**Hand-over after the customer visit: camera hexacopter**

The customer is a specialist maker of flying camera platforms that sells through dealers. Its buyers film from the air at weekends and for small commissions. They want a radio-controlled six-rotor drone that lifts a real camera on a stabilised mount. Dealers build in the buyer's extras and do the repairs. Plan for 300 a year.

What it has to do:

- Size class 800: opposite motor shafts 800 mm apart. Height no more than 500 mm, so that it stands in a van ready built.
- Carry 1.5 kg of camera and mount. These bolt on by four M3 screws on a 45 mm square and draw up to 3 A at pack voltage through an XT30 plug.
- At least 280 mm clear from the camera's bolting face to the ground.
- Nothing that stands on the ground may show in a level forward view 90° wide.
- Take-off mass with camera and battery no more than 5.5 kg. Full thrust at least twice the take-off weight.
- At least 7 minutes of hover with the camera on one charge. The dealers stock six-cell 22.2 V lithium-polymer packs with XT90 plugs.
- Survive a free drop of 100 mm onto level ground with the camera on.
- A bare shelf of at least 50 x 80 mm, with 15 mm of height over it, for a 100 g video transmitter that the dealer adds.
- If the radio link drops, it must come home and land by itself. Satellite reception must not suffer from the frame.
- The pilot must be able to tell by eye which way it points.
- A dealer must be able to change an arm, a leg or a propeller with hand tools.

It flies outdoors in dry weather, from 0 to 35 °C, off grass and gravel.

## Design

**Lift and time in the air**

Twice the weight of 5.5 kg is 108 N, or 18 N a rotor. I design each rotor for 19 N, 114 N in all. My first mass budget is 2.9 kg without camera. Adding up the pieces gives nearer 3.3 kg, so I size on 4.8 kg at take-off, or 47 N.

The 800 mm circle puts neighbouring shafts 400 mm apart. A 356 mm propeller leaves 44 mm between tips. It gives 19 N at 6,000 rpm and hovers at 3,900 rpm (19 x (3,900/6,000)² = 8 N), where it takes 0.18 N m. Six take 6 x 0.18 x 408 rad/s = 441 W at the shafts, or about 520 W from the pack at 85% efficiency. A 4,000 mAh pack holds 89 Wh. With 85% of it used, that is 8.7 minutes. At the full 5.5 kg it falls to about 7.1. A 305 mm propeller needs about 17% more power for the same lift and would end near 6, so it loses.

Fatigue sets the thickness of the blade's root. At 30 mm from the shaft, full throttle bends a blade with 9.5 N x 100 mm = 0.95 N m. Pitching at 4 rad/s, the most that the flight controller is set to allow, adds 0.41 N m up and down in every turn. With the outward pull of about 420 N, a blade 3.2 mm thick there would bear 65 MPa and swing by 24 either way. I estimate that its glass-filled nylon, when damp, breaks at 100 MPa and stands a swing of 30 for good. That makes 65/100 + 24/30 = 1.45, where 1 is the limit. At 4.6 mm it is 35/100 + 13/30 = 0.78. Beside the hub, where the blade is 13 mm wide and 6.2 mm thick, it is 38/100 + 14/30 = 0.85. A broken blade can hit someone, so before release the propellers must outlast a long run at full throttle on a rocking stand.

**A motor that needs no gears**

Full throttle takes 0.42 N m. At 400 rpm per volt a motor gives 0.024 N m per ampere, so that is 18 A, and 14 A for the continuous 0.33 N m. Governed to 6,000 rpm it needs about 17 V, which a nearly flat pack at 21 V still gives.

The motor is an outrunner with a 35 x 15 mm stator and fourteen magnets in a steel ring. The ring's wall is 1.6 mm behind the magnets, to carry their flux, and 0.8 mm at its ends, to save mass. Two 5 x 11 x 5 mm bearings sit 22 mm apart between facing ends. The shaft slides through them by hand, a wave washer preloads them, and a clip under the lower one carries the 19 N. Dry weather allows open vents and shielded bearings.

**Two thin plates instead of one thick one**

At its outer hub clamp an arm brings 19 N x 312 mm = 5.9 N m. One flat plate under the arms would need about 4 mm to carry that over a 37 mm seat. Two 1.5 mm plates 26 mm apart take it as push and pull of 5,900/27.5 = 215 N, and are about a hundred times as stiff for each millimetre of width.

The plates are phenolic laminate. Carbon plate would screen the aerials. Glass-epoxy is about twice as stiff but a third heavier. I take the lighter sheet and pay for it at the motor mounts.

**Arms that house their speed controllers**

Each arm is a carbon tube, 20 mm outside and 18 inside. It bears 5,900/270 mm³ = 22 MPa, so strength doesn't set its size. The speed controller does: it is 14 x 10 mm and lies inside the arm's outer end, where a silicone sleeve leads its heat to the tube in the propeller's wash. A 16 mm tube with the same wall has a 14 mm bore and no room for the sleeve, and six controllers would fill the hub.

Slit aluminium collars hold the tubes and space the plates. One arm is yellow and points to the rear, which shows the heading.

**Motor mounts clear of the hover**

Two 2 mm laminate plates reach from the tube's end to the motor. If each bore half the lift alone, the innermost slot would see 9.5 N x 68 mm / 10.7 mm³ = 61 MPa; the laminate breaks above 100. The notch effect of the slots and fatigue aren't in that sum, and have to be worked out before release.

Stiffness sets another limit. In a hover the rotors turn at 53 to 65 Hz, and I estimate that the motor nods at 80 to 90 Hz. That is clear of the hover, but hard climbs pass through it. A mount that cracks there drops the craft, so before release it must outlast a long run at that speed on a stand, with thicker plates if these crack.

**Camera in front, pack behind**

A pack on top would cover the satellite receiver and the shelf. I hang a flat one, 162 x 92 x 18 mm, under the hub, 79 mm behind the centre, with the camera 61.5 mm in front. With the camera on, these two shift the balance by (1,500 x 61.5 - 600 x 79)/4,800 = 9 mm forward; without it, 14 mm back. The rotors trim out either.

Two decks stand on the hub. The satellite receiver lies under the upper one, and the lower one is the bare shelf.

**Two legs beside the picture**

A leg under each arm would put one straight ahead of the lens. Two legs leave the hub between the arms instead, splayed 21°, each with a 400 mm skid. The skids end 232 mm to each side and 138 mm ahead of the mount, so the view between them is 118°.

I estimate that the 100 mm drop bends a leg's root with 35 N m. Two 3 mm laminate cheeks with a section modulus of 496 mm³ at their bolt holes then bear 71 MPa of the laminate's 100; the holes' own notch effect has still to be added. A landing on a skid's end is worse lower down: it levers about 770 N into the eye that holds the skid. Those cheeks are therefore aluminium, and the collar between them is 15 mm deep instead of 5.

**Making 300 sets a year**

Plates are routed and drilled from sheet in one set-up, with no tooling; the battery tray lies with its pack side up, for its countersinks. Their inside corners are at least 1.7 mm in radius, for a 3 mm cutter. The slit collars are sawn from flat bar, reamed, drilled and slit; the small ones that lock the skids are turned. The motor's bases, caps, rings and shafts are turned, with seats that must agree cut in one chucking where possible. The lower leg cheeks are laser cut.

Only the propellers earn moulds, one for each hand, because their twisted section has no cheaper route. They are glass-filled nylon, with the hub bore reamed afterwards. Tubes, posts, bearings, wound stators and electronics are bought, except for the power board, which is made to my own layout.

**Wiring through one hatch**

A round power board hangs under the upper plate, with its sockets facing a 76 mm hatch in the lower one. It is to fuse each arm at 20 A and the camera at 5 A; the fuses, the 5 V converter and the copper aren't in the model yet. At full throttle the pack gives 6 x 14 + 3 = 87 A; it is rated for 140.

Supply and throttle leads run inside each arm with 40 mm of slack. Three motor leads arch from the base into the tube's mouth. No cable crosses a moving joint.

**Assembly, and changing an arm**

Motors, arms and legs are built aside. The hub goes together upside down in a jig that holds all six motors upright while the nuts are tightened. Then come the plugs, tray, decks, propellers and pack.

To change an arm, the dealer pulls its plug through the hatch, slackens four hub nuts and draws the tube out. For the three rear arms the battery tray comes off first, once the pad stuck over its rear screws is peeled away, and for the front arm the camera. A leg slides out once its three hub bolts are drawn, and a propeller comes off with one nut.

**Against the brief**

- 800 mm between opposite shafts: met, 2 x 400 mm. Height: met, 422.5 mm over the propeller studs, where 500 is allowed.
- Camera mount: met, four M3 threads on a 45 mm square, with 3.7 N of the 1.5 kg on each. Supply: the XT30 socket is rated 30 A against 3, but the board's copper and fuse must be drawn first. Clear height: met, 314 mm against 280. View: met, 118° against 90°.
- Take-off mass: met, about 3.3 + 1.5 = 4.8 kg against 5.5. Thrust: 114 N against 47, or 2.4 times where 2 is asked; met by calculation, to be confirmed on a stand.
- Hover: to be tested; the estimate is 8.7 minutes, or 7.7 if the camera draws its full 3 A throughout. Pack: met in voltage and plug; whether the dealers stock one this flat is to be checked.
- 100 mm drop: not yet met for a landing on a skid's end, otherwise to be tested. The tight places are the deep collar, at an estimated 210 MPa against about 275 at yield, and the skid itself, at about 560 MPa beside its cheek when it lands on its end. The tube's maker must give its bending strength, and a thicker wall must follow if that is too low. A landing on a skid's end can also turn the strut in its collars, and it then has to be set straight again. That isn't surviving the drop: the strut must be pinned or bonded in its collars.
- Shelf: met, 62 x 85 mm between the heads of its corner screws, with 20 mm under the satellite receiver, against 50 x 80 and 15.
- Return without radio: to be tested; a bought flight controller does it, with the satellite receiver and its compass. Satellite reception: to be tested. Visible heading: given by the yellow arm among five dark ones; how far off it can be read is to be tested, with a broader marking if that is too near.
- Repair with hand tools: met, with a caution. Friction alone holds the tubes, at an estimated 3 N m a collar, so a new arm must be set upright by a jig or level.
- Dry weather from 0 to 35 °C, grass and gravel: to be tested, above all the heat of the speed controllers inside the arms.

Weak spots that remain:

- In phenolic a motor rises an estimated 1.7 mm under 12 N; glass-epoxy is the remedy if the flight controller objects, which a tethered flight must settle before release.
- The craft stands on its two leg ends, with the skids 3 mm off the floor, so it rocks by about a degree.

design.py (build123d, millimetres) builds the pieces and their assembly, and ends with product, the parts list, where each made piece names the folder of its shop programs. Its other words: bodies: what moves as one, the first standing still; joins: how the copies of a body hold; joints: a tree, each at 0 in the pose drawn; cables: drawn only; order: each copy with the way it comes from, and how far; show: about six seconds of the product at work; in_place: wound, tied or threaded where it sits; yearly: how many are made in a year; spec: the ratings, loads, sizes and flows of such a product; drives: what moves each axis; tools: tool points with their payload; balances: it walks, flies, swims or balances. Part 1 of 2:

FILE: design.py
"""+X points to the right leg, +Y along the marked arm."""
import math

from build123d import *


ON_FLOOR = (Align.CENTER, Align.CENTER, Align.MIN)
HANGING = (Align.CENTER, Align.CENTER, Align.MAX)
FLIP = Rot(180, 0, 0)

# Layout
MOTOR_R = 400
ARM_Z = 337
ARM_ANGLES = (30, 90, 150, 210, 270, 330)
MARKED_ARM = 1
BLADE_ANGLES = (146, 177, 66, 121, 14, 66)
SPINS = (-1, 1, -1, 1, -1, 1)  # 1 is anticlockwise from above
PLATE_T = 1.5
GAP = 26  # between every pair of plates or cheeks
INNER = GAP / 2
OUTER = INNER + PLATE_T
M3_CLOSE, M25_CLOSE = 3.2, 2.7

# Roll-wrapped carbon tubes and their clamps
TUBE_D = 20
TUBE_BORE = 18
ARM_START, ARM_L = 40, 282
ARM_END = ARM_START + ARM_L
CLAMP_W, CLAMP_PITCH = 34, 27
CLAMP_T = 5
CLAMP_SLIT = 0.8  # one of the two bolts draws it shut
CLAMP_LEAD = 0.3
ROOT_CLAMPS = (46, 88)
TIP_CLAMPS = (298, 319)
ARM_CLAMPS = ROOT_CLAMPS + TIP_CLAMPS
GROMMET_BORE, GROMMET_L, GROMMET_RIM, GROMMET_D = 15, 5, 1.5, 18.6

# Hub
HUB_R, HUB_SEAT_W, HUB_SAG, HUB_CORNER = 94, 37, 4, 4
HUB_WINDOW_R, HUB_WINDOW_D = 66, 14
HUB_CENTRE_D = 8
HATCH_D = 76  # every plug of the distribution board is reached through it
ANCHOR_D, ANCHOR_H, ANCHOR_SHANK, ANCHOR_HOLE = 5.6, 1.5, 4.25, 4.2  # broaching nuts
CAMERA_Y = -61.5  # middle of the four M3 standoffs for a camera mount
POST_D, POST_CHAMFER = 4.5, 0.2
POST_THREAD = 6  # M2.5 in both ends
TOP_DECK, TOP_POSTS, TOP_POST_L = (68, 132), (59, 120), 50
MID_DECK, MID_POSTS, MID_POST_L = (62, 100), (53, 90), 20
DECK_CORNER, TRUSS_BAR, TRUSS_CORNER = 4.5, 5, 1.7
TOP_TRUSS, MID_TRUSS = (52, 36, 41), (44, 26, 31)  # width, length, distance from the middle
DECK_SLOT, DECK_SLOT_X = (34, 4), 26
BOARD_SQUARE = 45  # standard 45 mm pattern of boards and camera mounts

# Tip mount; x runs outward from the motor axis
TIP_T = 2
TIP_OUTER = INNER + TIP_T
TIP_BACK, TIP_ROUND_D, TIP_CORNER = -109, 52, 5
TIP_FLARE, TIP_BLEND = -46, 60
NOSE_X, NOSE_D = 26, 9
TIP_POSTS = ((NOSE_X, 0), (-27, 16), (-27, -16))
TIP_SLOTS, TIP_SLOT = (-68, -58, -48, -38), (18, 5.5)
LEAD_ARCH = 26  # height of the motor leads' loop over the arm's axis
MOTOR_RELIEF = 10
MOTOR_PATTERN = (19, 25)  # standard four-hole M3 motor face

# Legs; "along" is measured up the strut from the skid's axis
SPLAY = 21
SKID_X, SKID_Z = 236, 7
SKID_D, SKID_BORE, SKID_L = 8, 6, 400
SKID_HOLE = 8.2
STRUT_START, STRUT_L = 4.5, 340
LEG_CLAMPS = (19, 275, 320)
CHEEK_T, CHEEK_W, CHEEK_START = 3, 35, 270
CHEEK_KNEE, CHEEK_THROAT, CHEEK_CORNER, CHEEK_PLAY = 22, 12, 2, 0.1
BLOCK_START, BLOCK_L = 52, 33
BLOCK_UPRIGHTS = ((57, 7.5), (57, -7.5), (73, 0))  # x, y
BLOCK_CROSS = ((65, 0), (80, 7.5), (80, -7.5))  # x, height over the arms' plane
TEE_TOP, TEE_CORNER = 25, 1
TEE_CLAMP_T, TEE_TAPER = 15, 30  # the tee's clamp reaches down the strut, behind the flanks of its cheeks
COLLAR_D, COLLAR_L = 2 * SKID_Z, 6  # the collars and the tees' round feet stand on the floor
SET_SCREW_D, SET_SCREW_CORE, SET_SCREW_L = 2.5, 2.05, 3  # M2.5

# Outrunner motor, 3515 size; z runs up from its mounting face
MOTOR_D, MOTOR_H = 42, 37
BASE_H = 7
STEM_D, STEM_TOP, STEM_BORE, STEM_SHOULDER = 14, 32, 9.5, 15.5
BASE_VENT_R, BASE_VENT_D, BASE_INLET_H = 14.5, 10, 4.5  # each vent draws its air through a window in the rim
LEAD_SLOT_W, LEAD_SLOT_R = 8, 13
BEARING_D, BEARING_W, BEARING_RING, BEARING_SHIELD = 11, 5, 6.9, 7.3  # 685 ZZ
BEARING_SEAT = BEARING_D - 0.01  # N7
STATOR_D, STATOR_Z, STATOR_H, STATOR_YOKE, TEETH = 35, 12, 15, 19, 12
TOOTH_W, TOOTH_SHOE, TOOTH_GAP, COIL_OVER = 3, 1.2, 2, 3
BOND = 0.03  # glue line
POLES, MAGNET_ARC, MAGNET_H, AIR_GAP = 14, 19, 16, 0.3
MAGNET_Z = STATOR_Z + (STATOR_H - MAGNET_H) / 2
RING_Z, RING_TOP = 7.6, 32
RING_BORE, BAND_BORE = 40.4, 38.8  # a thick band behind the magnets carries their flux, and the ring's ends are thin
CAP_SPIGOT, CAP_PLAY, CAP_BORE, CAP_CEILING = 6, 0.04, 37, 33  # the spigot is bonded in the ring
NOTCH_W, NOTCH_H = 6.5, 1.5  # the spigot's notches space and stop the magnets
CROWN_D, CROWN_H = BAND_BORE - 0.1, NOTCH_H + 0.3  # its notched end stands clear inside the ring's band
CAP_WINDOWS, CAP_WINDOW_W, CAP_WINDOW_R, CAP_WINDOW_Z = 6, 9.6, 16.5, 32.6
BOSS_D, BOSS_H, BOSS_PLAY, BOSS_BORE = 11, 4, 0.03, 5.03  # the journals pass freely through the reamed bore
SHAFT_D, SHAFT_START, SHAFT_PRESS = 5, -2, 0.02
JOURNAL_D = SHAFT_D - 0.01  # 5 f6: it slides through both bearings by hand, and the wave washer preloads them
HEAD_D, HEAD_H, HEAD_RELIEF = 7.5, 1, 4.7  # the shaft's head carries the lift
HEAD_Z = MOTOR_H + BOSS_H
CLIP_GROOVE, CLIP_D, CLIP_T, GROOVE_W = 3.2, 7, 0.6, 0.7  # DIN 6799 E-clip
LEAD_IN = 0.3
ADAPTER_D, ADAPTER_H, ADAPTER_EDGE, ADAPTER_PCD, ADAPTER_RECESS = 22, 9, 1, 17.5, 5.3
ADAPTER_HOLE, SCALLOP_W, SCALLOP_Z = 2.9, 5.6, 6.2
SEAT_D, SEAT_FLATS, SEAT_H, SEAT_PLAY = 8, 6.6, 3.8, 0.15  # two flats drive the propeller
PILOT_D, PILOT_H, PILOT_PLAY = 6, 2.8, 0.02  # a pilot centres it in its reamed bore
NECK_Z = ADAPTER_H + SEAT_H + PILOT_H
STUD_D, STUD_PITCH, STUD_TOP, RELIEF_D, RELIEF_W = 5, 0.8, 33.5, 3.8, 1.6
WASHER_D, WASHER_TOP_D, WASHER_H, WASHER_RIM, WASHER_BORE = 16, 9.5, 3.5, 0.8, 5.2

# Propeller, 14 x 4.7 inch, for 6,000 rpm
PROP_HUB_D, PROP_HUB_H, PROP_DRAFT = 16, 7, 1
PROP_SOCKET_H = 4
BLADE = (  # radius, chord, twist, thickness, height of the trailing edge over the hub's middle
    (5, 10.5, 0, 6.4, -0.4),  # the root flares to nearly the hub's height
    (9, 13, 2, 6.2, -0.6),
    (17, 16, 15, 5.8, -1.8),
    (30, 22, 22, 4.6, -2.8),  # full throttle and fast pitching together set the thickness from here inward
    (50, 33, 17, 3.2, -2.8),
    (75, 41, 13.5, 2.3, -2.7),
    (100, 43, 11.5, 2, -2.4),
    (125, 40, 10, 1.8, -1.6),
    (148, 33, 9, 1.5, -0.4),
    (164, 25, 8.5, 1.3, 0.8),
    (174, 15, 8, 1.1, 2),
    (178, 6, 8, 1, 2.8),
)
BLADE_LEAD, BLADE_CAMBER = 0.42, 0.035  # shares of the chord: ahead of the blade's axis, arch
NOSE_LAND, TAIL_LAND = 0.9, 0.6  # blunt edges that fill in the mould

# Distribution board; it hangs under the upper plate with its sockets toward the hatch
STANDOFF_AF, STANDOFF_L = 5.5, 10
PILLAR_L, PILLAR_STUD, PILLAR_TAPPED = 8, 6, 6  # standoffs with a stud
BOARD_D, BOARD_T = 72, 2
BOARD_Z = INNER - PILLAR_L - BOARD_T
FEED_R = 19  # ring of the arms' sockets
PAYLOAD_R, PAYLOAD_ANGLE = 30, 300
HEADER_R = 28.5

# Connectors: width, thickness, height of the socket, depth of its mouth, length of the plug's grip; their pins: x, y, hole
XT90, XT90_PINS = (21, 10.5, 20, 9, 14), ((0, 5.45, 4.6), (0, -5.45, 4.6))
XT30, XT30_PINS = (10.2, 5.2, 10, 6, 7), ((0, 2.5, 1.8), (0, -2.5, 1.8))  # plus, minus: the XT standard has minus at the keyed end
XT30_DATA, XT30_DATA_PINS = (15, 5.4, 10, 6, 7), ((0, -4.5, 1.8), (0, 0.5, 1.8), (1, 5.2, 0.8), (-1, 5.2, 0.8))  # XT30 (2+2)
JST_PH, JST_PH_PINS = (22, 4.5, 6, 4.5, 3), tuple((0, y, 0.8) for y in range(-9, 10, 2))
SOCKET_WALL, PIN_PLAY, PIN_PROUD = 0.6, 0.2, 1
PLUG_GRIP = 0.04
MR30_W, MR30_H, MR30_L, MR30_IN, MR30_PITCH = 12, 5, 9, 5, 3.5
JST_W, RIBBON_W, JST_H, JST_L, JST_OUT = 7, 11, 2.8, 5, 1.5  # JST SH, six and ten poles

# Speed controllers; each lies inside the end of its arm, where a silicone sleeve leads its heat to the tube and tip clamps in the propeller's wash
ESC_L, ESC_W, ESC_H, ESC_SUNK = 36, 14, 10, 4
ESC_END = ARM_END - ESC_SUNK
SLEEVE_L, SLEEVE_D, SLEEVE_SQUEEZE = 20, 18.4, 0.2
ESC_LEADS = ((-4, 0), (4, 0), (0, -3))  # plus, minus, throttle: across, height
FEED_D, PHASE_D, THROTTLE_D = 2.8, 2.2, 1.4  # silicone leads: 16 AWG, 18 AWG and a twisted pair
COIL_START, COIL_R, COIL_PITCH, COIL_TURNS, COIL_LEAD = 95, 6, 45, 3, 8  # 40 of slack in each arm's leads

# Flight controller and receivers
CONTROLLER, CONTROLLER_R, CONTROLLER_ANGLE = (26, 34, 12), 68, 120  # its sockets face the hub's open side
DAMPER_D, DAMPER_L, DAMPER_PITCH = 8, 8, (18, 26)  # 0.8 N/mm under 27 g: 27 Hz, half the rotors' rate in a hover
RIBBON_PORT, RADIO_PORT, SATELLITE_PORT, GIMBAL_PORT, USB_PORT = (0, 3), (-11.5, 3), (0, 8.5), (11.5, 3), (10.5, 8.5)  # across, height
USB = (8.4, 2.6, 6)
RADIO, RADIO_R, RADIO_ANGLE = (18, 28, 9), 66, 60
SIGNAL_T = 1  # thickness of the receivers' flat leads
AERIAL_D, AERIAL_ROOT, AERIAL_RUN, AERIAL_BEND, AERIAL_L = 1.6, 4, 60, 8, 70
AERIAL_PITCH, AERIAL_SPREAD = 16, 45  # they hang at right angles to each other, clear of carbon and pack
SATELLITE = (25, 25, 8)

# Battery, two stacks of three cells side by side; it hangs just under the hub, and a camera opposite balances it
PACK, PACK_Y, PACK_CORNER = (162, 92, 18), 79, 3
PAD, PAD_T = (18, 70), 2
SPACER_D, SPACER_L = 6, 8  # the hub bolts end 2 above the tray
TRAY_L, TRAY_T, TRAY_EAR_D, TRAY_FILLET = 156, 3, 12, 3
TRAY_Z = -OUTER - SPACER_L - TRAY_T
TRAY_EAR, TRAY_INNER_HOLE = (64, 21), (22, 84)
TRAY_WINDOWS = ((0, 57, 68, 36), (0, 106, 68, 26), (65, PACK_Y, 14, 80), (-65, PACK_Y, 14, 80))  # x, y, width, length
SINK_D = 6.72  # ISO 10642 M3, so that no head stands out toward the pack
STRAP_X, STRAP_W, STRAP_T = 46, 16, 1


def polar(radius, angle, across=0):
    """The plan point at a radius along a bearing, and so far to the left of it."""
    c, s = math.cos(math.radians(angle)), math.sin(math.radians(angle))
    return radius * c - across * s, radius * s + across * c


def corners(size):
    return [(sx * size[0] / 2, sy * size[1] / 2) for sx, sy in ((1, 1), (-1, 1), (-1, -1), (1, -1))]


def on_strut(along, across=0):
    """x and height over the arms' plane of a point on the right leg; across is outward."""
    x, z = polar(along, 90 + SPLAY, -across)
    return SKID_X + x, SKID_Z - ARM_Z + z


def strut_edge_x(height, across):
    x, z = on_strut(0, across)
    return x - (height - z) * math.tan(math.radians(SPLAY))


BOLT_SIDES = (-CLAMP_PITCH / 2, CLAMP_PITCH / 2)
ROOT_BOLTS = [polar(r, a, t) for a in ARM_ANGLES for r in ROOT_CLAMPS for t in BOLT_SIDES]
BLOCK_BOLTS = [(side * x, y) for side in (1, -1) for x, y in BLOCK_UPRIGHTS]
LEG_BOLTS = [on_strut(s, t) for s in LEG_CLAMPS for t in BOLT_SIDES] + list(BLOCK_CROSS)
BOARD_HOLES = [polar(BOARD_SQUARE / math.sqrt(2), a) for a in range(0, 360, 90)]
TRAY_HOLES = [(side * x, y) for x, y in (TRAY_EAR, TRAY_INNER_HOLE) for side in (1, -1)]
CAMERA_HOLES = [(x, CAMERA_Y + y) for x, y in corners((BOARD_SQUARE, BOARD_SQUARE))]
ANCHOR_HOLES = TRAY_HOLES + CAMERA_HOLES
MOTOR_HOLES = [polar(MOTOR_PATTERN[k % 2] / 2, 45 + 90 * k) for k in range(4)]
VENT_ANGLES = (90, 0, 270)
BASE_VENTS = [polar(BASE_VENT_R, a) for a in VENT_ANGLES]
ADAPTER_HOLES = [polar(ADAPTER_PCD / 2, 45 + 90 * k) for k in range(4)]
BOARD_SOCKETS = [  # radius, bearing and pins: the battery, six arms, the flight controller, the payload
    (0, 0, XT90_PINS), *[(FEED_R, a, XT30_DATA_PINS) for a in ARM_ANGLES], (HEADER_R, CONTROLLER_ANGLE, JST_PH_PINS), (PAYLOAD_R, PAYLOAD_ANGLE, XT30_PINS)]




def hub_sketch():
    with BuildSketch() as sketch:
        with BuildLine():
            for a in ARM_ANGLES:
                Line(polar(HUB_R, a, -HUB_SEAT_W / 2), polar(HUB_R, a, HUB_SEAT_W / 2))
                SagittaArc(polar(HUB_R, a, HUB_SEAT_W / 2), polar(HUB_R, a + 60, -HUB_SEAT_W / 2), HUB_SAG)
        make_face()
        fillet(sketch.vertices(), HUB_CORNER)
        with PolarLocations(HUB_WINDOW_R, len(ARM_ANGLES), ARM_ANGLES[0]):
            Circle(HUB_WINDOW_D / 2, mode=Mode.SUBTRACT)
        with Locations(*ROOT_BOLTS, *BLOCK_BOLTS):
            Circle(M3_CLOSE / 2, mode=Mode.SUBTRACT)
    return sketch.sketch


def make_upper_centre_plate():
    with BuildPart() as part:
        extrude(hub_sketch(), amount=PLATE_T)
        Hole(HUB_CENTRE_D / 2)
        with Locations(*corners(TOP_POSTS), *corners(MID_POSTS)):
            Hole(M25_CLOSE / 2)
        with Locations(*BOARD_HOLES):
            Hole(M3_CLOSE / 2)
    return part.part


def make_lower_centre_plate():
    with BuildPart() as part:
        extrude(hub_sketch(), amount=PLATE_T)
        Hole(HATCH_D / 2)
        with Locations(*ANCHOR_HOLES):
            Hole(ANCHOR_HOLE / 2)
    return part.part


def deck_sketch(size, posts, truss):
    """A deck with a cross of four lightening windows at each end."""
    width, length, middle = truss
    with BuildSketch() as windows:
        Rectangle(width, length)
        for side in (1, -1):
            Rectangle(2 * width, TRUSS_BAR, rotation=side * math.degrees(math.atan2(length, width)), mode=Mode.SUBTRACT)
        fillet(windows.vertices(), TRUSS_CORNER)
    with BuildSketch() as sketch:
        RectangleRounded(*size, DECK_CORNER)
        with Locations((0, middle), (0, -middle)):
            add(windows.sketch, mode=Mode.SUBTRACT)
        with Locations(*corners(posts)):
            Circle(M25_CLOSE / 2, mode=Mode.SUBTRACT)
    return sketch.sketch


def make_top_deck():
    with BuildPart() as part:
        extrude(deck_sketch(TOP_DECK, TOP_POSTS, TOP_TRUSS), amount=PLATE_T)
        with BuildSketch(), Locations((DECK_SLOT_X, 0), (-DECK_SLOT_X, 0)):
            SlotOverall(*DECK_SLOT, rotation=90)
        extrude(amount=PLATE_T, mode=Mode.SUBTRACT)
    return part.part


def make_middle_deck():
    with BuildPart() as part:
        extrude(deck_sketch(MID_DECK, MID_POSTS, MID_TRUSS), amount=PLATE_T)
    return part.part


def tangent_point(point, radius, side):
    """Where a line from the point touches a circle about the origin."""
    return polar(radius, math.degrees(math.atan2(point[1], point[0]) + side * math.acos(radius / math.hypot(*point))))


def make_tip_plate():
    """Both levels of a motor mount are this plate."""
    radius, neck = TIP_ROUND_D / 2, (TIP_FLARE, CLAMP_W / 2)
    nose_angle = math.degrees(math.acos((TIP_ROUND_D - NOSE_D) / 2 / NOSE_X))
    nose = Vector(NOSE_X, 0) + polar(NOSE_D / 2, nose_angle)
    with BuildPart() as part:
        with BuildSketch() as sketch:
            with BuildLine():
                Polyline((TIP_BACK, 0), (TIP_BACK, CLAMP_W / 2), neck, tangent_point(neck, radius, -1))
                RadiusArc(tangent_point(neck, radius, -1), polar(radius, nose_angle), radius)
                Line(polar(radius, nose_angle), nose)
                RadiusArc(nose, (NOSE_X + NOSE_D / 2, 0), NOSE_D / 2)
                mirror(about=Plane.XZ)
            make_face()
            fillet([v for v in sketch.vertices() if abs(v.X - TIP_FLARE) < 0.01], TIP_BLEND)
            fillet([v for v in sketch.vertices().group_by(Axis.X)[0] if abs(v.Y) > 1], TIP_CORNER)
            with Locations(*[(x, 0) for x in TIP_SLOTS]):
                SlotOverall(*TIP_SLOT, rotation=90, mode=Mode.SUBTRACT)
        extrude(amount=TIP_T)
        Hole(MOTOR_RELIEF / 2)
        with Locations(*TIP_POSTS):
            Hole(M25_CLOSE / 2)
        with Locations(*MOTOR_HOLES, *[(r - MOTOR_R, t) for r in TIP_CLAMPS for t in BOLT_SIDES]):
            Hole(M3_CLOSE / 2)
    return part.part


def make_leg_cheek():
    """Its tongue lies between the centre plates; its shank carries two strut clamps."""
    top, half = INNER - CHEEK_PLAY, CHEEK_W / 2
    knee, throat = (strut_edge_x(top, half), top), (strut_edge_x(-top, -half), -top)
    ends = [(BLOCK_START, top), (BLOCK_START, -top), on_strut(CHEEK_START, -half), on_strut(CHEEK_START, half)]
    with BuildPart() as part:
        with BuildSketch() as sketch:
            Polygon(*ends[:2], throat, *ends[2:], knee, align=None)
            for corner, radius in ((knee, CHEEK_KNEE), (throat, CHEEK_THROAT), *((end, CHEEK_CORNER) for end in ends)):
                fillet(sketch.vertices().sort_by_distance((*corner, 0))[0], radius)
        extrude(amount=CHEEK_T)
        with Locations(*LEG_BOLTS[2:]):
            Hole(M3_CLOSE / 2)
    return part.part


def make_tee_cheek():
    """Aluminium: a landing on a skid's end levers six times its force into the eye."""
    shoulder = (CHEEK_W / 2, LEG_CLAMPS[0] - CLAMP_T / 2)
    foot = tangent_point(shoulder, SKID_Z, -1)
    with BuildPart() as part:
        with BuildSketch() as sketch:
            with BuildLine():
                Polyline(foot, shoulder, (CHEEK_W / 2, TEE_TOP), (-CHEEK_W / 2, TEE_TOP), (-shoulder[0], shoulder[1]), (-foot[0], foot[1]))
                ThreePointArc((-foot[0], foot[1]), (0, -SKID_Z), foot)
            make_face()
            fillet(sketch.vertices().group_by(Axis.Y)[-1], TEE_CORNER)
        extrude(amount=CHEEK_T)
        Hole(SKID_HOLE / 2)
        with Locations(*[(t, LEG_CLAMPS[0]) for t in BOLT_SIDES]):
            Hole(M3_CLOSE / 2)
    return part.part


def make_battery_tray():
    """It carries the pack, and keeps it off the ends of the hub bolts."""
    ears, edge = TRAY_HOLES[:2], PACK_Y - PACK[1] / 2
    with BuildPart() as part:
        with BuildSketch() as sketch:
            with Locations((0, PACK_Y)):
                RectangleRounded(TRAY_L, PACK[1], DECK_CORNER)
            for x, y in ears:
                SlotCenterPoint((x, edge), (x, y), TRAY_EAR_D)
            fillet([sketch.vertices().sort_by_distance((x + side * TRAY_EAR_D / 2, edge, 0))[0] for x, _ in ears for side in (1, -1)], TRAY_FILLET)
            for x, y, width, length in TRAY_WINDOWS:
                with Locations((x, y)):
                    RectangleRounded(width, length, DECK_CORNER, mode=Mode.SUBTRACT)
        extrude(amount=TRAY_T)
        with Locations(*[Pos(x, y) * FLIP for x, y in TRAY_HOLES]):
            CounterSinkHole(M3_CLOSE / 2, SINK_D / 2, counter_sink_angle=90)
    return part.part


def make_battery_pad():
    """Self-adhesive; one grips the pack at each strap, and a third covers the heads of the inner tray screws."""
    with BuildPart() as part:
        with BuildSketch():
            RectangleRounded(*PAD, DECK_CORNER)
        extrude(amount=PAD_T)
    return part.part


# Frame fittings


def make_tube_clamp():
    """A slit collar; the tube's axis is Z. Its solid side spaces the two plates, and the bolt across the slit squeezes the tube."""
    with BuildPart() as part:
        Box(CLAMP_W, GAP, CLAMP_T)
        Hole(TUBE_D / 2)
        chamfer(part.edges().filter_by(GeomType.CIRCLE), CLAMP_LEAD)
        with Locations(*[Plane.XZ * Pos(t, 0) for t in BOLT_SIDES]):
            Hole(M3_CLOSE / 2)
        Box(CLAMP_W, CLAMP_SLIT, CLAMP_T, align=(Align.MIN, Align.CENTER, Align.CENTER), mode=Mode.SUBTRACT)
    return part.part


def make_tee_clamp():
    """A deep slit collar that keeps the skid square to the strut; the strut's axis is Z, and the bolts lie at z = 0."""
    half, top = CLAMP_W / 2, CLAMP_T / 2
    foot = half - (TEE_CLAMP_T - CLAMP_T) * math.tan(math.radians(TEE_TAPER))
    with BuildPart() as part:
        with BuildSketch(Plane.XZ):
            Polygon((foot, top - TEE_CLAMP_T), (half, -top), (half, top), (-half, top), (-half, -top), (-foot, top - TEE_CLAMP_T), align=None)
        extrude(amount=INNER, both=True)
        Hole(TUBE_D / 2)
        chamfer(part.edges().filter_by(GeomType.CIRCLE), CLAMP_LEAD)
        with Locations(*[Plane.XZ * Pos(t, 0) for t in BOLT_SIDES]):
            Hole(M3_CLOSE / 2)
        with Locations((0, 0, top)):
            Box(CLAMP_W, CLAMP_SLIT, TEE_CLAMP_T, align=(Align.MIN, Align.CENTER, Align.MAX), mode=Mode.SUBTRACT)
    return part.part


def make_leg_block():
    with BuildPart() as part:
        with Locations((BLOCK_START + BLOCK_L / 2, 0)):
            Box(BLOCK_L, GAP, GAP)
        fillet(part.edges().filter_by(Axis.Z), CHEEK_CORNER)
        with Locations(*BLOCK_UPRIGHTS, *[Plane.XZ * Pos(x, z) for x, z in BLOCK_CROSS]):
            Hole(M3_CLOSE / 2)
    return part.part


def make_skid_collar():
    with BuildPart() as part:
        Cylinder(COLLAR_D / 2, COLLAR_L)
        Hole(SKID_HOLE / 2)
        chamfer(part.edges().filter_by(GeomType.CIRCLE), LEAD_IN)
        with Locations(Plane.YZ):
            Cylinder(SET_SCREW_D / 2, COLLAR_D, align=ON_FLOOR, mode=Mode.SUBTRACT)
    return part.part


# Motor and propeller


def make_motor_base():
    seat, bore, c = BEARING_SEAT / 2, STEM_BORE / 2, LEAD_IN
    with BuildPart() as part:
        with BuildSketch(Plane.XZ):
            Polygon(
                (seat + c, 0), (MOTOR_D / 2 - c, 0), (MOTOR_D / 2, c), (MOTOR_D / 2, BASE_H - c), (MOTOR_D / 2 - c, BASE_H),
                (STEM_SHOULDER / 2, BASE_H), (STEM_SHOULDER / 2, STATOR_Z), (STEM_D / 2 - BOND, STATOR_Z),
                (STEM_D / 2 - BOND, STEM_TOP - c), (STEM_D / 2 - BOND - c, STEM_TOP), (seat + c, STEM_TOP), (seat, STEM_TOP - c),
                (seat, STEM_TOP - BEARING_W), (bore, STEM_TOP - BEARING_W), (bore, BEARING_W), (seat, BEARING_W), (seat, c), align=None)
        revolve(axis=Axis.Z)
        with BuildSketch():
            with Locations(*MOTOR_HOLES):
                Circle(3 / 2)  # M3
            with Locations(*BASE_VENTS):
                Circle(BASE_VENT_D / 2)
            SlotCenterPoint((-MOTOR_D / 2, 0), (-LEAD_SLOT_R, 0), LEAD_SLOT_W)
        extrude(amount=BASE_H, mode=Mode.SUBTRACT)
        with BuildSketch():
            for a in VENT_ANGLES:
                with Locations(polar(BASE_VENT_R, a)):
                    Rectangle(MOTOR_D / 2, BASE_VENT_D, rotation=a, align=(Align.MIN, Align.CENTER))
        extrude(amount=BASE_INLET_H, mode=Mode.SUBTRACT)
    return part.part


def make_bell_cap():
    spigot, boss, low, top, c = (RING_BORE - CAP_PLAY) / 2, (BOSS_D - BOSS_PLAY) / 2, RING_TOP - CAP_SPIGOT, HEAD_Z, LEAD_IN
    with BuildPart() as part:
        with BuildSketch(Plane.XZ):
            Polygon(
                (BOSS_BORE / 2, CAP_CEILING), (CAP_BORE / 2, CAP_CEILING), (CAP_BORE / 2, low), (CROWN_D / 2, low),
                (CROWN_D / 2, low + CROWN_H), (spigot - c, low + CROWN_H), (spigot, low + CROWN_H + c),
                (spigot, RING_TOP), (MOTOR_D / 2, RING_TOP), (MOTOR_D / 2, MOTOR_H - c), (MOTOR_D / 2 - c, MOTOR_H), (boss, MOTOR_H),
                (boss, top - c), (boss - c, top), (BOSS_BORE / 2 + c, top), (BOSS_BORE / 2, top - c), align=None)
        revolve(axis=Axis.Z)
        with BuildSketch(Plane.XY.offset(CAP_WINDOW_Z)):
            with PolarLocations(MOTOR_D / 2, CAP_WINDOWS):
                SlotCenterToCenter(MOTOR_D - 2 * CAP_WINDOW_R, CAP_WINDOW_W)
        extrude(amount=MOTOR_H - CAP_WINDOW_Z, mode=Mode.SUBTRACT)
        with Locations(*ADAPTER_HOLES):
            Hole(2.5 / 2)  # M2.5
        with BuildSketch(Plane.XY.offset(low)):
            with PolarLocations(CAP_BORE / 2, POLES):
                Rectangle(NOTCH_W / 2, NOTCH_W)
        extrude(amount=NOTCH_H, mode=Mode.SUBTRACT)
    return part.part


def make_flux_ring():
    with BuildPart() as part:
        with Locations((0, 0, RING_Z)):
            Cylinder(MOTOR_D / 2, RING_TOP - RING_Z, align=ON_FLOOR)
        Hole(RING_BORE / 2)
        with BuildSketch(Plane.XY.offset(MAGNET_Z)):
            Circle(RING_BORE / 2)
            Circle(BAND_BORE / 2, mode=Mode.SUBTRACT)
        extrude(amount=MAGNET_H)
        chamfer([level.sort_by(SortBy.RADIUS)[0] for level in part.edges().filter_by(GeomType.CIRCLE).group_by(Axis.Z)[-2:]], LEAD_IN)
    return part.part


def make_motor_shaft():
    """It is pressed into the bell from above until its head seats; the adapter then shuts the head in."""
    r, seat, neck, c = JOURNAL_D / 2, (BOSS_BORE + SHAFT_PRESS) / 2, HEAD_Z - GROOVE_W, LEAD_IN
    with BuildPart() as part:
        with BuildSketch(Plane.XZ):
            Polygon(
                (0, SHAFT_START), (r - c, SHAFT_START), (r, SHAFT_START + c), (r, -CLIP_T), (CLIP_GROOVE / 2, -CLIP_T),
                (CLIP_GROOVE / 2, GROOVE_W - CLIP_T), (r, GROOVE_W - CLIP_T), (r, CAP_CEILING), (seat, CAP_CEILING), (seat, neck),
                (HEAD_RELIEF / 2, neck), (HEAD_RELIEF / 2, HEAD_Z), (HEAD_D / 2, HEAD_Z), (HEAD_D / 2, HEAD_Z + HEAD_H), (0, HEAD_Z + HEAD_H), align=None)
        revolve(axis=Axis.Z)
    return part.part


def make_propeller_adapter():
    r, step, pilot, neck, c = ADAPTER_D / 2, ADAPTER_H + SEAT_H, (PILOT_D - PILOT_PLAY) / 2, NECK_Z, LEAD_IN
    with BuildPart() as part:
        with BuildSketch(Plane.XZ):
            Polygon(
                (0, ADAPTER_RECESS), (BOSS_D / 2, ADAPTER_RECESS), (BOSS_D / 2, c), (BOSS_D / 2 + c, 0), (r, 0), (r, ADAPTER_H - ADAPTER_EDGE), (r - ADAPTER_EDGE, ADAPTER_H),
                (SEAT_D / 2, ADAPTER_H), (SEAT_D / 2, step - c), (SEAT_D / 2 - c, step), (pilot, step), (pilot, neck - c), (pilot - c, neck),
                (RELIEF_D / 2, neck), (RELIEF_D / 2, neck + RELIEF_W),
                (STUD_D / 2, neck + RELIEF_W), (STUD_D / 2, STUD_TOP - 2 * c), (STUD_D / 2 - 2 * c, STUD_TOP), (0, STUD_TOP), align=None)
        revolve(axis=Axis.Z)
        with BuildSketch(Plane.XY.offset(SCALLOP_Z)):
            with PolarLocations(r, len(ADAPTER_HOLES), 45):
                SlotCenterToCenter(ADAPTER_D - ADAPTER_PCD, SCALLOP_W)
        extrude(amount=ADAPTER_H - SCALLOP_Z, mode=Mode.SUBTRACT)
        with Locations(*ADAPTER_HOLES):
            Hole(ADAPTER_HOLE / 2)
        with Locations(*[(0, side * (SEAT_FLATS + SEAT_D) / 2, ADAPTER_H) for side in (1, -1)]):
            Box(SEAT_D, SEAT_D, SEAT_H, align=ON_FLOOR, mode=Mode.SUBTRACT)
    return part.part


def make_cone_washer():
    with BuildPart() as part:
        with BuildSketch(Plane.XZ):
            Polygon((0, 0), (WASHER_D / 2, 0), (WASHER_D / 2, WASHER_RIM), (WASHER_TOP_D / 2, WASHER_H), (0, WASHER_H), align=None)
        revolve(axis=Axis.Z)
        Hole(WASHER_BORE / 2)
    return part.part


def blade_section(row, spin):
    """Upper and lower points of one aerofoil, from the trailing to the leading edge, in (y, z)."""
    _, chord, twist, thickness, tail = row
    width, rise = polar(chord, twist)
    upper, lower = [], []
    for u, fullness in ((0, 0), (0.2, 0.45), (0.45, 0.85), (0.7, 1), (0.9, 0.6), (1, 0)):
        land = TAIL_LAND + (NOSE_LAND - TAIL_LAND) * u
        half = (land + (thickness - land) * fullness) / 2
        y, z = spin * width * (u - 1 + BLADE_LEAD), tail + rise * u + 4 * BLADE_CAMBER * chord * u * (1 - u)
        upper.append((y, z + half))
        lower.append((y, z - half))
    return upper, lower


def blade(spin):
    with BuildPart() as part:
        for row in BLADE:
            upper, lower = blade_section(row, spin)
            with BuildSketch(Plane.YZ.offset(row[0])):
                with BuildLine():
                    Spline(*upper)
                    Line(upper[-1], lower[-1])
                    Spline(*reversed(lower))
                    Line(lower[0], upper[0])
                make_face()
        loft()
    return part.part


def propeller_socket():
    """The room for the adapter's driving flats."""
    with BuildPart() as part:
        with BuildSketch(Plane.XY.offset(-PROP_HUB_H / 2)):
            Circle((SEAT_D + SEAT_PLAY) / 2)
            Rectangle(PROP_HUB_D, SEAT_FLATS + SEAT_PLAY, mode=Mode.INTERSECT)
        extrude(amount=PROP_SOCKET_H)
    return part.part


def propeller_moulding(spin):
    r, half = PROP_HUB_D / 2, PROP_HUB_H / 2
    lean = half * math.tan(math.radians(PROP_DRAFT))
    one_blade, socket = blade(spin), propeller_socket()
    with BuildPart() as part:
        with BuildSketch(Plane.YZ):
            Polygon((0, -half), (r - lean, -half), (r, 0), (r - lean, half), (0, half), align=None)
        revolve(axis=Axis.Z)
        with PolarLocations(0, 2):
            add(one_blade)
        add(socket, mode=Mode.SUBTRACT)
    return part.part


def propeller(spin):
    moulding = propeller_moulding(spin)
    with BuildPart() as part:
        add(moulding)
        Hole(PILOT_D / 2)
    return part.part


def make_propeller_ccw():
    return propeller(1)


def make_propeller_cw():
    return propeller(-1)


def make_distribution_board():
    with BuildPart() as part:
        Cylinder(BOARD_D / 2, BOARD_T, align=ON_FLOOR)
        with Locations(*BOARD_HOLES):
            Hole(M3_CLOSE / 2)
        for radius, angle, pins in BOARD_SOCKETS:
            for x, y, hole in pins:
                with Locations(polar(radius + x, angle, y)):
                    Hole(hole / 2)
    return part.part


# Bought parts


def make_tube(outside, bore, length):
    with BuildPart() as part:
        Cylinder(outside / 2, length, align=ON_FLOOR)
        Hole(bore / 2)
    return part.part


def make_post(length):
    with BuildPart() as part:
        Cylinder(POST_D / 2, length, align=ON_FLOOR)
        chamfer(part.edges().filter_by(GeomType.CIRCLE), POST_CHAMFER)
        with Locations(Plane.XY.offset(length), Plane.XY.reverse()):
            Cylinder(2.5 / 2, POST_THREAD, align=HANGING, mode=Mode.SUBTRACT)  # M2.5
    return part.part


def make_grommet():
    with BuildPart() as part:
        Cylinder(TUBE_D / 2, GROMMET_RIM, align=ON_FLOOR)
        Cylinder(GROMMET_D / 2, GROMMET_L, align=HANGING)
        chamfer(part.edges().sort_by(Axis.Z)[0], 0.6)
        Hole(GROMMET_BORE / 2)
        fillet(part.edges().group_by(Axis.Z)[-1].sort_by(SortBy.RADIUS)[0], 1)
    return part.part


def make_cap_screw(d, length):
    """ISO 4762."""
    head, key = {2.5: (4.5, 2), 3: (5.5, 2.5)}[d]
    with BuildPart() as part:
        Cylinder(head / 2, d, align=ON_FLOOR)
        Cylinder(d / 2, length, align=HANGING)
        chamfer(part.edges().sort_by(Axis.Z)[-1], 0.25)
        with BuildSketch(Plane.XY.offset(d)):
            RegularPolygon(key / 2, 6, major_radius=False)
        extrude(amount=-d / 2, mode=Mode.SUBTRACT)
    return part.part


def make_button_screw(d, length):
    """ISO 7380."""
    head, height, key = {2.5: (4.7, 1.3, 1.5), 3: (5.7, 1.65, 2)}[d]
    crown, rim = (0.65 * key, height), (head / 2, 0.25)
    with BuildPart() as part:
        with BuildSketch(Plane.XZ):
            with BuildLine():
                Polyline(crown, (0, height), (0, -length), (d / 2, -length), (d / 2, 0), (head / 2, 0), rim)
                RadiusArc(rim, crown, -d)
            make_face()
        revolve(axis=Axis.Z)
        with BuildSketch(Plane.XY.offset(height)):
            RegularPolygon(key / 2, 6, major_radius=False)
        extrude(amount=-d / 3, mode=Mode.SUBTRACT)
    return part.part


def make_countersunk_screw(length):
    """ISO 10642 M3."""
    with BuildPart() as part:
        with BuildSketch(Plane.XZ):
            Polygon((0, 0), (0, -length), (3 / 2, -length), (3 / 2, (3 - SINK_D) / 2), (SINK_D / 2, 0), align=None)
        revolve(axis=Axis.Z)
        with BuildSketch():
            RegularPolygon(2 / 2, 6, major_radius=False)
        extrude(amount=-1.1, mode=Mode.SUBTRACT)
    return part.part


def make_set_screw():
    """ISO 4026."""
    with BuildPart() as part:
        Cylinder(SET_SCREW_D / 2, SET_SCREW_L, align=HANGING)
        chamfer(part.edges().sort_by(Axis.Z)[0], 0.3)
        with BuildSketch():
            RegularPolygon(1.3 / 2, 6, major_radius=False)
        extrude(amount=-1.2, mode=Mode.SUBTRACT)
    return part.part


def make_lock_nut(d):
    """ISO 7040."""
    flats, hexagon, height = {3: (5.5, 2.4, 4), 5: (8, 4.7, 6.2)}[d]
    with BuildPart() as part:
        with BuildSketch():
            RegularPolygon(flats / 2, 6, major_radius=False)
        extrude(amount=hexagon)
        Cylinder(flats * 0.47, height, align=ON_FLOOR)
        chamfer(part.edges().sort_by(Axis.Z)[-1], 0.4)
        Hole(d / 2)
    return part.part


def make_standoff():
    with BuildPart() as part:
        with BuildSketch():
            RegularPolygon(STANDOFF_AF / 2, 6, major_radius=False)
        extrude(amount=STANDOFF_L)
        Hole(3 / 2)  # M3
    return part.part


def make_pillar():
    """A standoff that hangs by its stud."""
    with BuildPart() as part:
        with BuildSketch():
            RegularPolygon(STANDOFF_AF / 2, 6, major_radius=False)
        extrude(amount=-PILLAR_L)
        Cylinder(3 / 2, PILLAR_STUD, align=ON_FLOOR)  # M3
        with Locations((0, 0, -PILLAR_L)):
            Cylinder(3 / 2, PILLAR_TAPPED, align=ON_FLOOR, mode=Mode.SUBTRACT)  # M3
    return part.part


def make_anchor_nut():
    """Its knurled shank cuts into the laminate; the knurl is drawn smooth"""
    with BuildPart() as part:
        Cylinder(ANCHOR_D / 2, ANCHOR_H, align=ON_FLOOR)
        Cylinder(ANCHOR_SHANK / 2, PLATE_T, align=HANGING)
        Hole(3 / 2)  # M3
    return part.part


def make_damper():
    with BuildPart() as part:
        Cylinder(DAMPER_D / 2, DAMPER_L, align=ON_FLOOR)
    return part.part


def make_e_clip():
    with BuildPart() as part:
        with BuildSketch():
            Circle(CLIP_D / 2)
            Circle(CLIP_GROOVE / 2, mode=Mode.SUBTRACT)
            Polygon((0, 0), (0.8, -1.3), (CLIP_D / 2, -1.6), (CLIP_D / 2, 1.6), (0.8, 1.3), align=None, mode=Mode.SUBTRACT)
        extrude(amount=CLIP_T)
    return part.part


def make_stator_core():
    with BuildPart() as part:
        with BuildSketch(Plane.XY.offset(STATOR_Z)):
            Circle(STATOR_D / 2)
            Circle(STATOR_D / 2 - TOOTH_SHOE, mode=Mode.SUBTRACT)
            with PolarLocations(STATOR_D / 2, TEETH, 180 / TEETH):
                Rectangle(4 * TOOTH_SHOE, TOOTH_GAP, mode=Mode.SUBTRACT)
            with PolarLocations((STATOR_D - TOOTH_SHOE) / 4, TEETH):
                Rectangle((STATOR_D - TOOTH_SHOE) / 2, TOOTH_W)
            Circle(STATOR_YOKE / 2)
            Circle(STEM_D / 2, mode=Mode.SUBTRACT)
        extrude(amount=STATOR_H)
    return part.part


def make_stator_winding():
    """Twelve coils and the ring of links that joins them."""
    inner, outer = STATOR_YOKE / 2 + 0.3, STATOR_D / 2 - TOOTH_SHOE - 0.6
    with BuildPart() as coil:
        for r in (inner, outer):
            with BuildSketch(Plane.YZ.offset(r)), Locations((0, STATOR_Z + STATOR_H / 2)):
                SlotOverall(STATOR_H + 2 * COIL_OVER, 2 * r * math.tan(math.pi / TEETH) - 0.4, rotation=90)
        loft()
        with Locations((0, 0, STATOR_Z)):
            Box(STATOR_D, TOOTH_W, STATOR_H, align=ON_FLOOR, mode=Mode.SUBTRACT)
    with BuildPart() as part:
        with BuildSketch(Plane.XY.offset(STATOR_Z - 2)):
            Circle(inner + 1)
            Circle(inner - 1, mode=Mode.SUBTRACT)
        extrude(amount=1.5)
        with PolarLocations(0, TEETH):
            add(coil.part)
    return part.part


def make_magnet():
    inner = STATOR_D / 2 + AIR_GAP
    with BuildPart() as part:
        with BuildSketch(Plane.XZ), Locations((inner, MAGNET_Z)):
            Rectangle(BAND_BORE / 2 - BOND - inner, MAGNET_H, align=(Align.MIN, Align.MIN))
        revolve(axis=Axis.Z, revolution_arc=MAGNET_ARC)
    return part.part


def make_speed_controller():
    """A slim board between two heat spreaders. Its MR30 socket faces the tube's mouth, and its leads leave toward the hub."""
    with BuildPart() as part:
        with BuildSketch(Plane.YZ):
            SlotOverall(ESC_W, ESC_H)
        extrude(amount=-ESC_L)
        with BuildSketch(Plane.YZ):
            SlotOverall(MR30_W - 1, MR30_H - 1)
        extrude(amount=-MR30_IN, mode=Mode.SUBTRACT)
    return part.part


def make_thermal_sleeve():
    """It is stretched over the speed controller, and squeezed in the tube's bore."""
    with BuildPart() as part:
        with BuildSketch(Plane.YZ):
            Circle(SLEEVE_D / 2)
            SlotOverall(ESC_W - SLEEVE_SQUEEZE, ESC_H - SLEEVE_SQUEEZE, mode=Mode.SUBTRACT)
        extrude(amount=SLEEVE_L / 2, both=True)
    return part.part


def make_motor_plug():
    with BuildPart() as part:
        with BuildSketch(Plane.YZ):
            SlotOverall(MR30_W, MR30_H)
        extrude(amount=MR30_L)
        with BuildSketch(Plane.YZ):
            SlotOverall(MR30_W - 1 + PLUG_GRIP, MR30_H - 1 + PLUG_GRIP)
        extrude(amount=-MR30_IN)
    return part.part


def port_place(across, height):
    """The mouth of one of the flight controller's sockets."""
    return Pos(CONTROLLER[0] / 2, across, height)


def make_flight_controller():
    with BuildPart() as part:
        Box(*CONTROLLER, align=ON_FLOOR)
        fillet(part.edges().filter_by(Axis.Z), 1.5)
        for port, width in ((RIBBON_PORT, RIBBON_W), (RADIO_PORT, JST_W), (SATELLITE_PORT, JST_W), (GIMBAL_PORT, JST_W)):
            with Locations(port_place(*port)):
                Box(JST_L - JST_OUT, width, JST_H, align=(Align.MAX, Align.CENTER, Align.CENTER), mode=Mode.SUBTRACT)
        with BuildSketch(Plane.YZ.offset(CONTROLLER[0] / 2)), Locations(USB_PORT):
            SlotOverall(*USB[:2])
        extrude(amount=-USB[2], mode=Mode.SUBTRACT)
    return part.part


def make_signal_plug(width):
    with BuildPart() as part:
        with Locations((JST_OUT, 0, 0)):
            Box(JST_L, width + PLUG_GRIP, JST_H + PLUG_GRIP, align=(Align.MAX, Align.CENTER, Align.CENTER))
    return part.part


def make_satellite_receiver():
    with BuildPart() as part:
        Box(*SATELLITE, align=HANGING)
        fillet(part.edges().filter_by(Axis.Z), 2)
    return part.part


def make_radio_receiver():
    with BuildPart() as part:
        Box(*RADIO, align=ON_FLOOR)
        fillet(part.edges().filter_by(Axis.Z), 2)
        with BuildSketch(Plane.YZ.offset(RADIO[0] / 2)), Locations((AERIAL_PITCH / 2, RADIO[2] / 2), (-AERIAL_PITCH / 2, RADIO[2] / 2)):
            Circle(AERIAL_D / 2)
        extrude(amount=-AERIAL_ROOT, mode=Mode.SUBTRACT)
    return part.part


def make_aerial():
    """Coaxial lead in a stiff sleeve; its last 31 are the whip."""
    with BuildPart() as part:
        with BuildLine() as path:
            FilletPolyline((-AERIAL_ROOT, 0, 0), (AERIAL_RUN + AERIAL_BEND, 0, 0), (AERIAL_RUN + AERIAL_BEND, 0, -AERIAL_L), radius=AERIAL_BEND)
        with BuildSketch(Plane.YZ.offset(-AERIAL_ROOT)):
            Circle(AERIAL_D / 2)
        sweep(path=path.line)
    return part.part


def keyed_sketch(z, size, wall):
    """The outline of a connector: two corners are cut off, so that it mates one way only."""
    with BuildSketch() as sketch:
        Rectangle(size[1] - 2 * wall, size[0] - 2 * wall)
        chamfer(sketch.vertices().group_by(Axis.Y)[0], size[1] / 5)
    return Pos(0, 0, z) * sketch.sketch

def make_socket(size, pins):
    """It hangs under the board by its soldered pins."""
    _, _, height, mouth, _ = size
    with BuildPart() as part:
        extrude(keyed_sketch(0, size, 0), amount=-height)
        extrude(keyed_sketch(-height, size, SOCKET_WALL), amount=mouth, mode=Mode.SUBTRACT)
        for x, y, hole in pins:
            with Locations((x, y)):
                Cylinder((hole - PIN_PLAY) / 2, BOARD_T + PIN_PROUD, align=ON_FLOOR)
    return part.part


def make_plug(size):
    _, _, height, mouth, grip = size
    with BuildPart() as part:
        extrude(keyed_sketch(-height, size, 0), amount=-grip)
        extrude(keyed_sketch(-height, size, SOCKET_WALL - PLUG_GRIP / 2), amount=mouth)
    return part.part


def make_battery():
    with BuildPart() as part:
        Box(*PACK, align=HANGING)
        fillet(part.edges(), PACK_CORNER)
    return part.part


def make_battery_strap():
    with BuildPart() as part:
        with BuildSketch(Plane.YZ) as sketch, Locations((0, -PACK[2])):
            Rectangle(PACK[1], PACK[2] + PAD_T + TRAY_T, align=(Align.CENTER, Align.MIN))
            fillet(sketch.vertices().group_by(Axis.Y)[0], PACK_CORNER)
            loop = sketch.sketch_local
            offset(amount=STRAP_T)
        with BuildSketch(Plane.YZ, mode=Mode.PRIVATE) as inside:
            add(loop)
        extrude(amount=STRAP_W / 2, both=True)
        extrude(inside.sketch, amount=STRAP_W / 2, both=True, mode=Mode.SUBTRACT)
    return part.part


# Places
ALONG_X = Plane.YZ.location  # a piece's Z along +X, its Y upward
HUB = Pos(0, 0, ARM_Z)
ARMS = [HUB * Rot(0, 0, a) for a in ARM_ANGLES]
TIPS = [arm * Pos(MOTOR_R, 0) for arm in ARMS]
MOTORS = [tip * Pos(0, 0, TIP_OUTER) for tip in TIPS]
ROTORS = [motor * Rot(0, 0, blades - a) for motor, blades, a in zip(MOTORS, BLADE_ANGLES, ARM_ANGLES)]
LEGS = [HUB, HUB * Rot(0, 0, 180)]
SKIDS = [leg * Pos(SKID_X, 0, SKID_Z - ARM_Z) for leg in LEGS]
STRUTS = [skid * Rot(0, -SPLAY, 0) for skid in SKIDS]
FACING = Plane.XZ.location  # a piece's Z along -Y
CHEEK_FACES = (INNER, -INNER - CHEEK_T)
LEG_BOLT_PLACES = [HUB * FACING * Pos(side * x, z) for side in (1, -1) for x, z in LEG_BOLTS]
COLLARS = [strut * FACING * Pos(0, 0, side * (INNER + CHEEK_T + COLLAR_L / 2)) * Rot(0, 0, 180) for strut in STRUTS for side in (1, -1)]
DECK_POSTS = [(*xy, length) for posts, length in ((MID_POSTS, MID_POST_L), (TOP_POSTS, TOP_POST_L)) for xy in corners(posts)]
PROP_Z = MOTOR_H + ADAPTER_H
TRAY = HUB * Pos(0, 0, TRAY_Z)
PACK_PLACE = TRAY * Pos(0, PACK_Y, -PAD_T)
BOARD = HUB * Pos(0, 0, BOARD_Z)
INLET, *FEEDS, HEADER, PAYLOAD = [BOARD * Rot(0, 0, angle) * Pos(radius, 0) for radius, angle, _ in BOARD_SOCKETS]
BAY = HUB * Rot(0, 0, CONTROLLER_ANGLE)
CONTROLLER_PLACE = BAY * Pos(CONTROLLER_R, 0, DAMPER_L - INNER)
RADIO_PLACE = HUB * Rot(0, 0, RADIO_ANGLE) * Pos(RADIO_R, 0, -INNER)
AERIALS = [RADIO_PLACE * Pos(RADIO[0] / 2, side * AERIAL_PITCH / 2, RADIO[2] / 2) * Rot(side * AERIAL_SPREAD, 0, 0) for side in (1, -1)]
TOP = HUB * Pos(0, 0, OUTER + TOP_POST_L)

if __name__ == "__main__":
    tube_clamp, tip_plate, battery_pad = make_tube_clamp(), make_tip_plate(), make_battery_pad()
    tip_post, middle_post, top_post = make_post(GAP), make_post(MID_POST_L), make_post(TOP_POST_L)
    leg_cheek, tee_cheek, tee_clamp, leg_block = make_leg_cheek(), make_tee_cheek(), make_tee_clamp(), make_leg_block()
    skid_collar, grommet, tray_screw = make_skid_collar(), make_grommet(), make_countersunk_screw(16)
    motor_base, bell_cap, flux_ring, motor_shaft = make_motor_base(), make_bell_cap(), make_flux_ring(), make_motor_shaft()
    adapter, cone_washer, propeller_cw, propeller_ccw = make_propeller_adapter(), make_cone_washer(), make_propeller_cw(), make_propeller_ccw()
    arm_tube, strut_tube, skid_tube = make_tube(TUBE_D, TUBE_BORE, ARM_L), make_tube(TUBE_D, TUBE_BORE, STRUT_L), make_tube(SKID_D, SKID_BORE, SKID_L)
    stator_core, stator_winding, magnet, e_clip = make_stator_core(), make_stator_winding(), make_magnet(), make_e_clip()
    inner_ring, outer_ring = make_tube(BEARING_RING, SHAFT_D, BEARING_W), make_tube(BEARING_D, BEARING_SHIELD, BEARING_W)
    preload_washer, spacer = make_tube(BEARING_RING, SHAFT_D + 0.1, CAP_CEILING - STEM_TOP), make_tube(SPACER_D, M3_CLOSE, SPACER_L)
    anchor_nut, damper, arm_socket, arm_plug = make_anchor_nut(), make_damper(), make_socket(XT30_DATA, XT30_DATA_PINS), make_plug(XT30_DATA)
    post_screw, adapter_screw, long_bolt = make_button_screw(2.5, 6), make_cap_screw(2.5, 10), make_cap_screw(3, 40)
    stack_screw, motor_screw, bolt = (make_button_screw(3, length) for length in (6, 8, 35))
    set_screw, nut, propeller_nut, standoff, pillar = make_set_screw(), make_lock_nut(3), make_lock_nut(5), make_standoff(), make_pillar()
    speed_controller, thermal_sleeve, motor_plug = make_speed_controller(), make_thermal_sleeve(), make_motor_plug()
    signal_plug, aerial, strap = make_signal_plug(JST_W), make_aerial(), make_battery_strap()

    assembly = Compound(children=[
        HUB * Pos(0, 0, -OUTER) * make_lower_centre_plate(),  # Lower centre plate-1
        HUB * Pos(0, 0, INNER) * make_upper_centre_plate(),  # Upper centre plate-1
        HUB * Pos(0, 0, OUTER + MID_POST_L) * make_middle_deck(),  # Middle deck-1
        TOP * make_top_deck(),  # Top deck-1
        *[HUB * Pos(x, y, OUTER) * middle_post for x, y in corners(MID_POSTS)],  # Middle post
        *[HUB * Pos(x, y, OUTER) * top_post for x, y in corners(TOP_POSTS)],  # Top post
        *[HUB * Pos(x, y, OUTER) * standoff for x, y in BOARD_HOLES],  # Board standoff
        *[HUB * Pos(x, y, INNER) * FLIP * post_screw for x, y, _ in DECK_POSTS],  # Post screw
        *[HUB * Pos(x, y, OUTER + length + PLATE_T) * post_screw for x, y, length in DECK_POSTS],  # Deck screw
        *[arm * Pos(r, 0) * ALONG_X * tube_clamp for arm in ARMS for r in ARM_CLAMPS],  # Tube clamp
        *[HUB * Pos(x, y, OUTER) * bolt for x, y in ROOT_BOLTS + BLOCK_BOLTS],  # Hub bolt
        *[HUB * Pos(x, y, -OUTER) * FLIP * nut for x, y in ROOT_BOLTS + BLOCK_BOLTS],  # Hub nut
        *[arm * Pos(ARM_START, 0) * ALONG_X * arm_tube for k, arm in enumerate(ARMS) if k != MARKED_ARM],  # Arm tube
        ARMS[MARKED_ARM] * Pos(ARM_START, 0) * ALONG_X * arm_tube,  # Marked arm tube-1
        *[arm * Pos(ARM_START, 0) * ALONG_X * FLIP * grommet for arm in ARMS],  # Grommet
        *[tip * Pos(0, 0, z) * tip_plate for tip in TIPS for z in (INNER, -TIP_OUTER)],  # Tip plate
        *[tip * Pos(x, y, -INNER) * tip_post for tip in TIPS for x, y in TIP_POSTS],  # Tip post
        *[tip * way * Pos(x, y, TIP_OUTER) * post_screw for tip in TIPS for way in (Pos(), FLIP) for x, y in TIP_POSTS],  # Tip screw
        *[arm * Pos(TIP_CLAMPS[0], t, TIP_OUTER) * bolt for arm in ARMS for t in BOLT_SIDES],  # Inner tip bolt
        *[arm * Pos(TIP_CLAMPS[1], t, TIP_OUTER) * long_bolt for arm in ARMS for t in BOLT_SIDES],  # Outer tip bolt
        *[arm * Pos(r, t, -TIP_OUTER) * FLIP * nut for arm in ARMS for r in TIP_CLAMPS for t in BOLT_SIDES],  # Tip nut
        *[motor * motor_base for motor in MOTORS],  # Motor base
        *[motor * Pos(x, y, -TIP_T) * FLIP * motor_screw for motor in MOTORS for x, y in MOTOR_HOLES],  # Motor screw
        *[motor * stator_core for motor in MOTORS],  # Stator core
        *[motor * stator_winding for motor in MOTORS],  # Stator winding
        *[motor * Pos(0, 0, z) * outer_ring for motor in MOTORS for z in (0, STEM_TOP - BEARING_W)],  # Bearing outer ring
        *[rotor * Pos(0, 0, z) * inner_ring for rotor in ROTORS for z in (0, STEM_TOP - BEARING_W)],  # Bearing inner ring
        *[rotor * motor_shaft for rotor in ROTORS],  # Motor shaft
        *[rotor * Pos(0, 0, -CLIP_T) * e_clip for rotor in ROTORS],  # Shaft clip
        *[rotor * Pos(0, 0, STEM_TOP) * preload_washer for rotor in ROTORS],  # Preload washer
        *[rotor * bell_cap for rotor in ROTORS],  # Bell cap
        *[rotor * flux_ring for rotor in ROTORS],  # Flux ring
        *[rotor * Rot(0, 0, 360 * k / POLES - MAGNET_ARC / 2) * magnet for rotor in ROTORS for k in range(POLES)],  # Magnet
        *[rotor * Pos(0, 0, MOTOR_H) * adapter for rotor in ROTORS],  # Propeller adapter
        *[rotor * Pos(x, y, MOTOR_H + SCALLOP_Z) * adapter_screw for rotor in ROTORS for x, y in ADAPTER_HOLES],  # Adapter screw
        *[rotor * Pos(0, 0, PROP_Z + PROP_HUB_H / 2) * propeller_cw for rotor in ROTORS[0::2]],  # Propeller CW
        *[rotor * Pos(0, 0, PROP_Z + PROP_HUB_H / 2) * propeller_ccw for rotor in ROTORS[1::2]],  # Propeller CCW
        *[rotor * Pos(0, 0, PROP_Z + PROP_HUB_H) * cone_washer for rotor in ROTORS],  # Cone washer
        *[rotor * Pos(0, 0, PROP_Z + PROP_HUB_H + WASHER_H) * propeller_nut for rotor in ROTORS],  # Propeller nut
        *[leg * leg_block for leg in LEGS],  # Leg block
        *[leg * FACING * Pos(0, 0, z) * leg_cheek for leg in LEGS for z in CHEEK_FACES],  # Leg cheek
        *[strut * FACING * Pos(0, 0, z) * tee_cheek for strut in STRUTS for z in CHEEK_FACES],  # Tee cheek
        *[strut * Pos(0, 0, LEG_CLAMPS[0]) * tee_clamp for strut in STRUTS],  # Tee clamp
        *[strut * Pos(0, 0, s) * tube_clamp for strut in STRUTS for s in LEG_CLAMPS[1:]],  # Tube clamp
        *[strut * Pos(0, 0, STRUT_START) * strut_tube for strut in STRUTS],  # Strut
        *[place * Pos(0, 0, INNER + CHEEK_T) * long_bolt for place in LEG_BOLT_PLACES],  # Leg bolt
        *[place * Pos(0, 0, -INNER - CHEEK_T) * FLIP * nut for place in LEG_BOLT_PLACES],  # Leg nut
        *[strut * FACING * Pos(0, 0, -SKID_L / 2) * skid_tube for strut in STRUTS],  # Skid
        *[place * skid_collar for place in COLLARS],  # Skid collar
        *[place * Pos(SKID_D / 2 + SET_SCREW_L, 0) * ALONG_X * set_screw for place in COLLARS],  # Collar set screw
        *[arm * Pos(ESC_END, 0) * speed_controller for arm in ARMS],  # Speed controller
        *[arm * Pos(ESC_END - ESC_L / 2, 0) * thermal_sleeve for arm in ARMS],  # Thermal sleeve
        *[arm * Pos(ESC_END, 0) * motor_plug for arm in ARMS],  # Motor plug
        BOARD * make_distribution_board(),  # Distribution board-1
        *[HUB * Pos(x, y, INNER) * pillar for x, y in BOARD_HOLES],  # Stack standoff
        *[BOARD * Pos(x, y) * FLIP * stack_screw for x, y in BOARD_HOLES],  # Stack screw
        *[feed * arm_socket for feed in FEEDS],  # Arm socket
        *[feed * arm_plug for feed in FEEDS],  # Arm plug
        INLET * make_socket(XT90, XT90_PINS),  # Battery socket-1
        INLET * make_plug(XT90),  # Battery plug-1
        PAYLOAD * make_socket(XT30, XT30_PINS),  # Payload socket-1
        HEADER * make_socket(JST_PH, JST_PH_PINS),  # Header-1
        HEADER * make_plug(JST_PH),  # Header plug-1
        CONTROLLER_PLACE * make_flight_controller(),  # Flight controller-1
        *[CONTROLLER_PLACE * Pos(x, y, -DAMPER_L) * damper for x, y in corners(DAMPER_PITCH)],  # Damper
        CONTROLLER_PLACE * port_place(*RIBBON_PORT) * make_signal_plug(RIBBON_W),  # Ribbon plug-1
        *[CONTROLLER_PLACE * port_place(*port) * signal_plug for port in (RADIO_PORT, SATELLITE_PORT)],  # Signal plug
        RADIO_PLACE * make_radio_receiver(),  # Radio receiver-1
        *[place * aerial for place in AERIALS],  # Aerial
        TOP * make_satellite_receiver(),  # Satellite receiver-1
        *[HUB * Pos(x, y, -INNER) * anchor_nut for x, y in ANCHOR_HOLES],  # Anchor nut
        *[HUB * Pos(x, y, -OUTER) * pillar for x, y in CAMERA_HOLES],  # Camera standoff
        TRAY * make_battery_tray(),  # Battery tray-1
        *[TRAY * Pos(x, y, TRAY_T) * spacer for x, y in TRAY_HOLES],  # Spacer
        *[TRAY * Pos(x, y) * FLIP * tray_screw for x, y in TRAY_HOLES],  # Tray screw
        *[PACK_PLACE * Pos(side * STRAP_X, 0) * battery_pad for side in (1, -1)],  # Battery pad
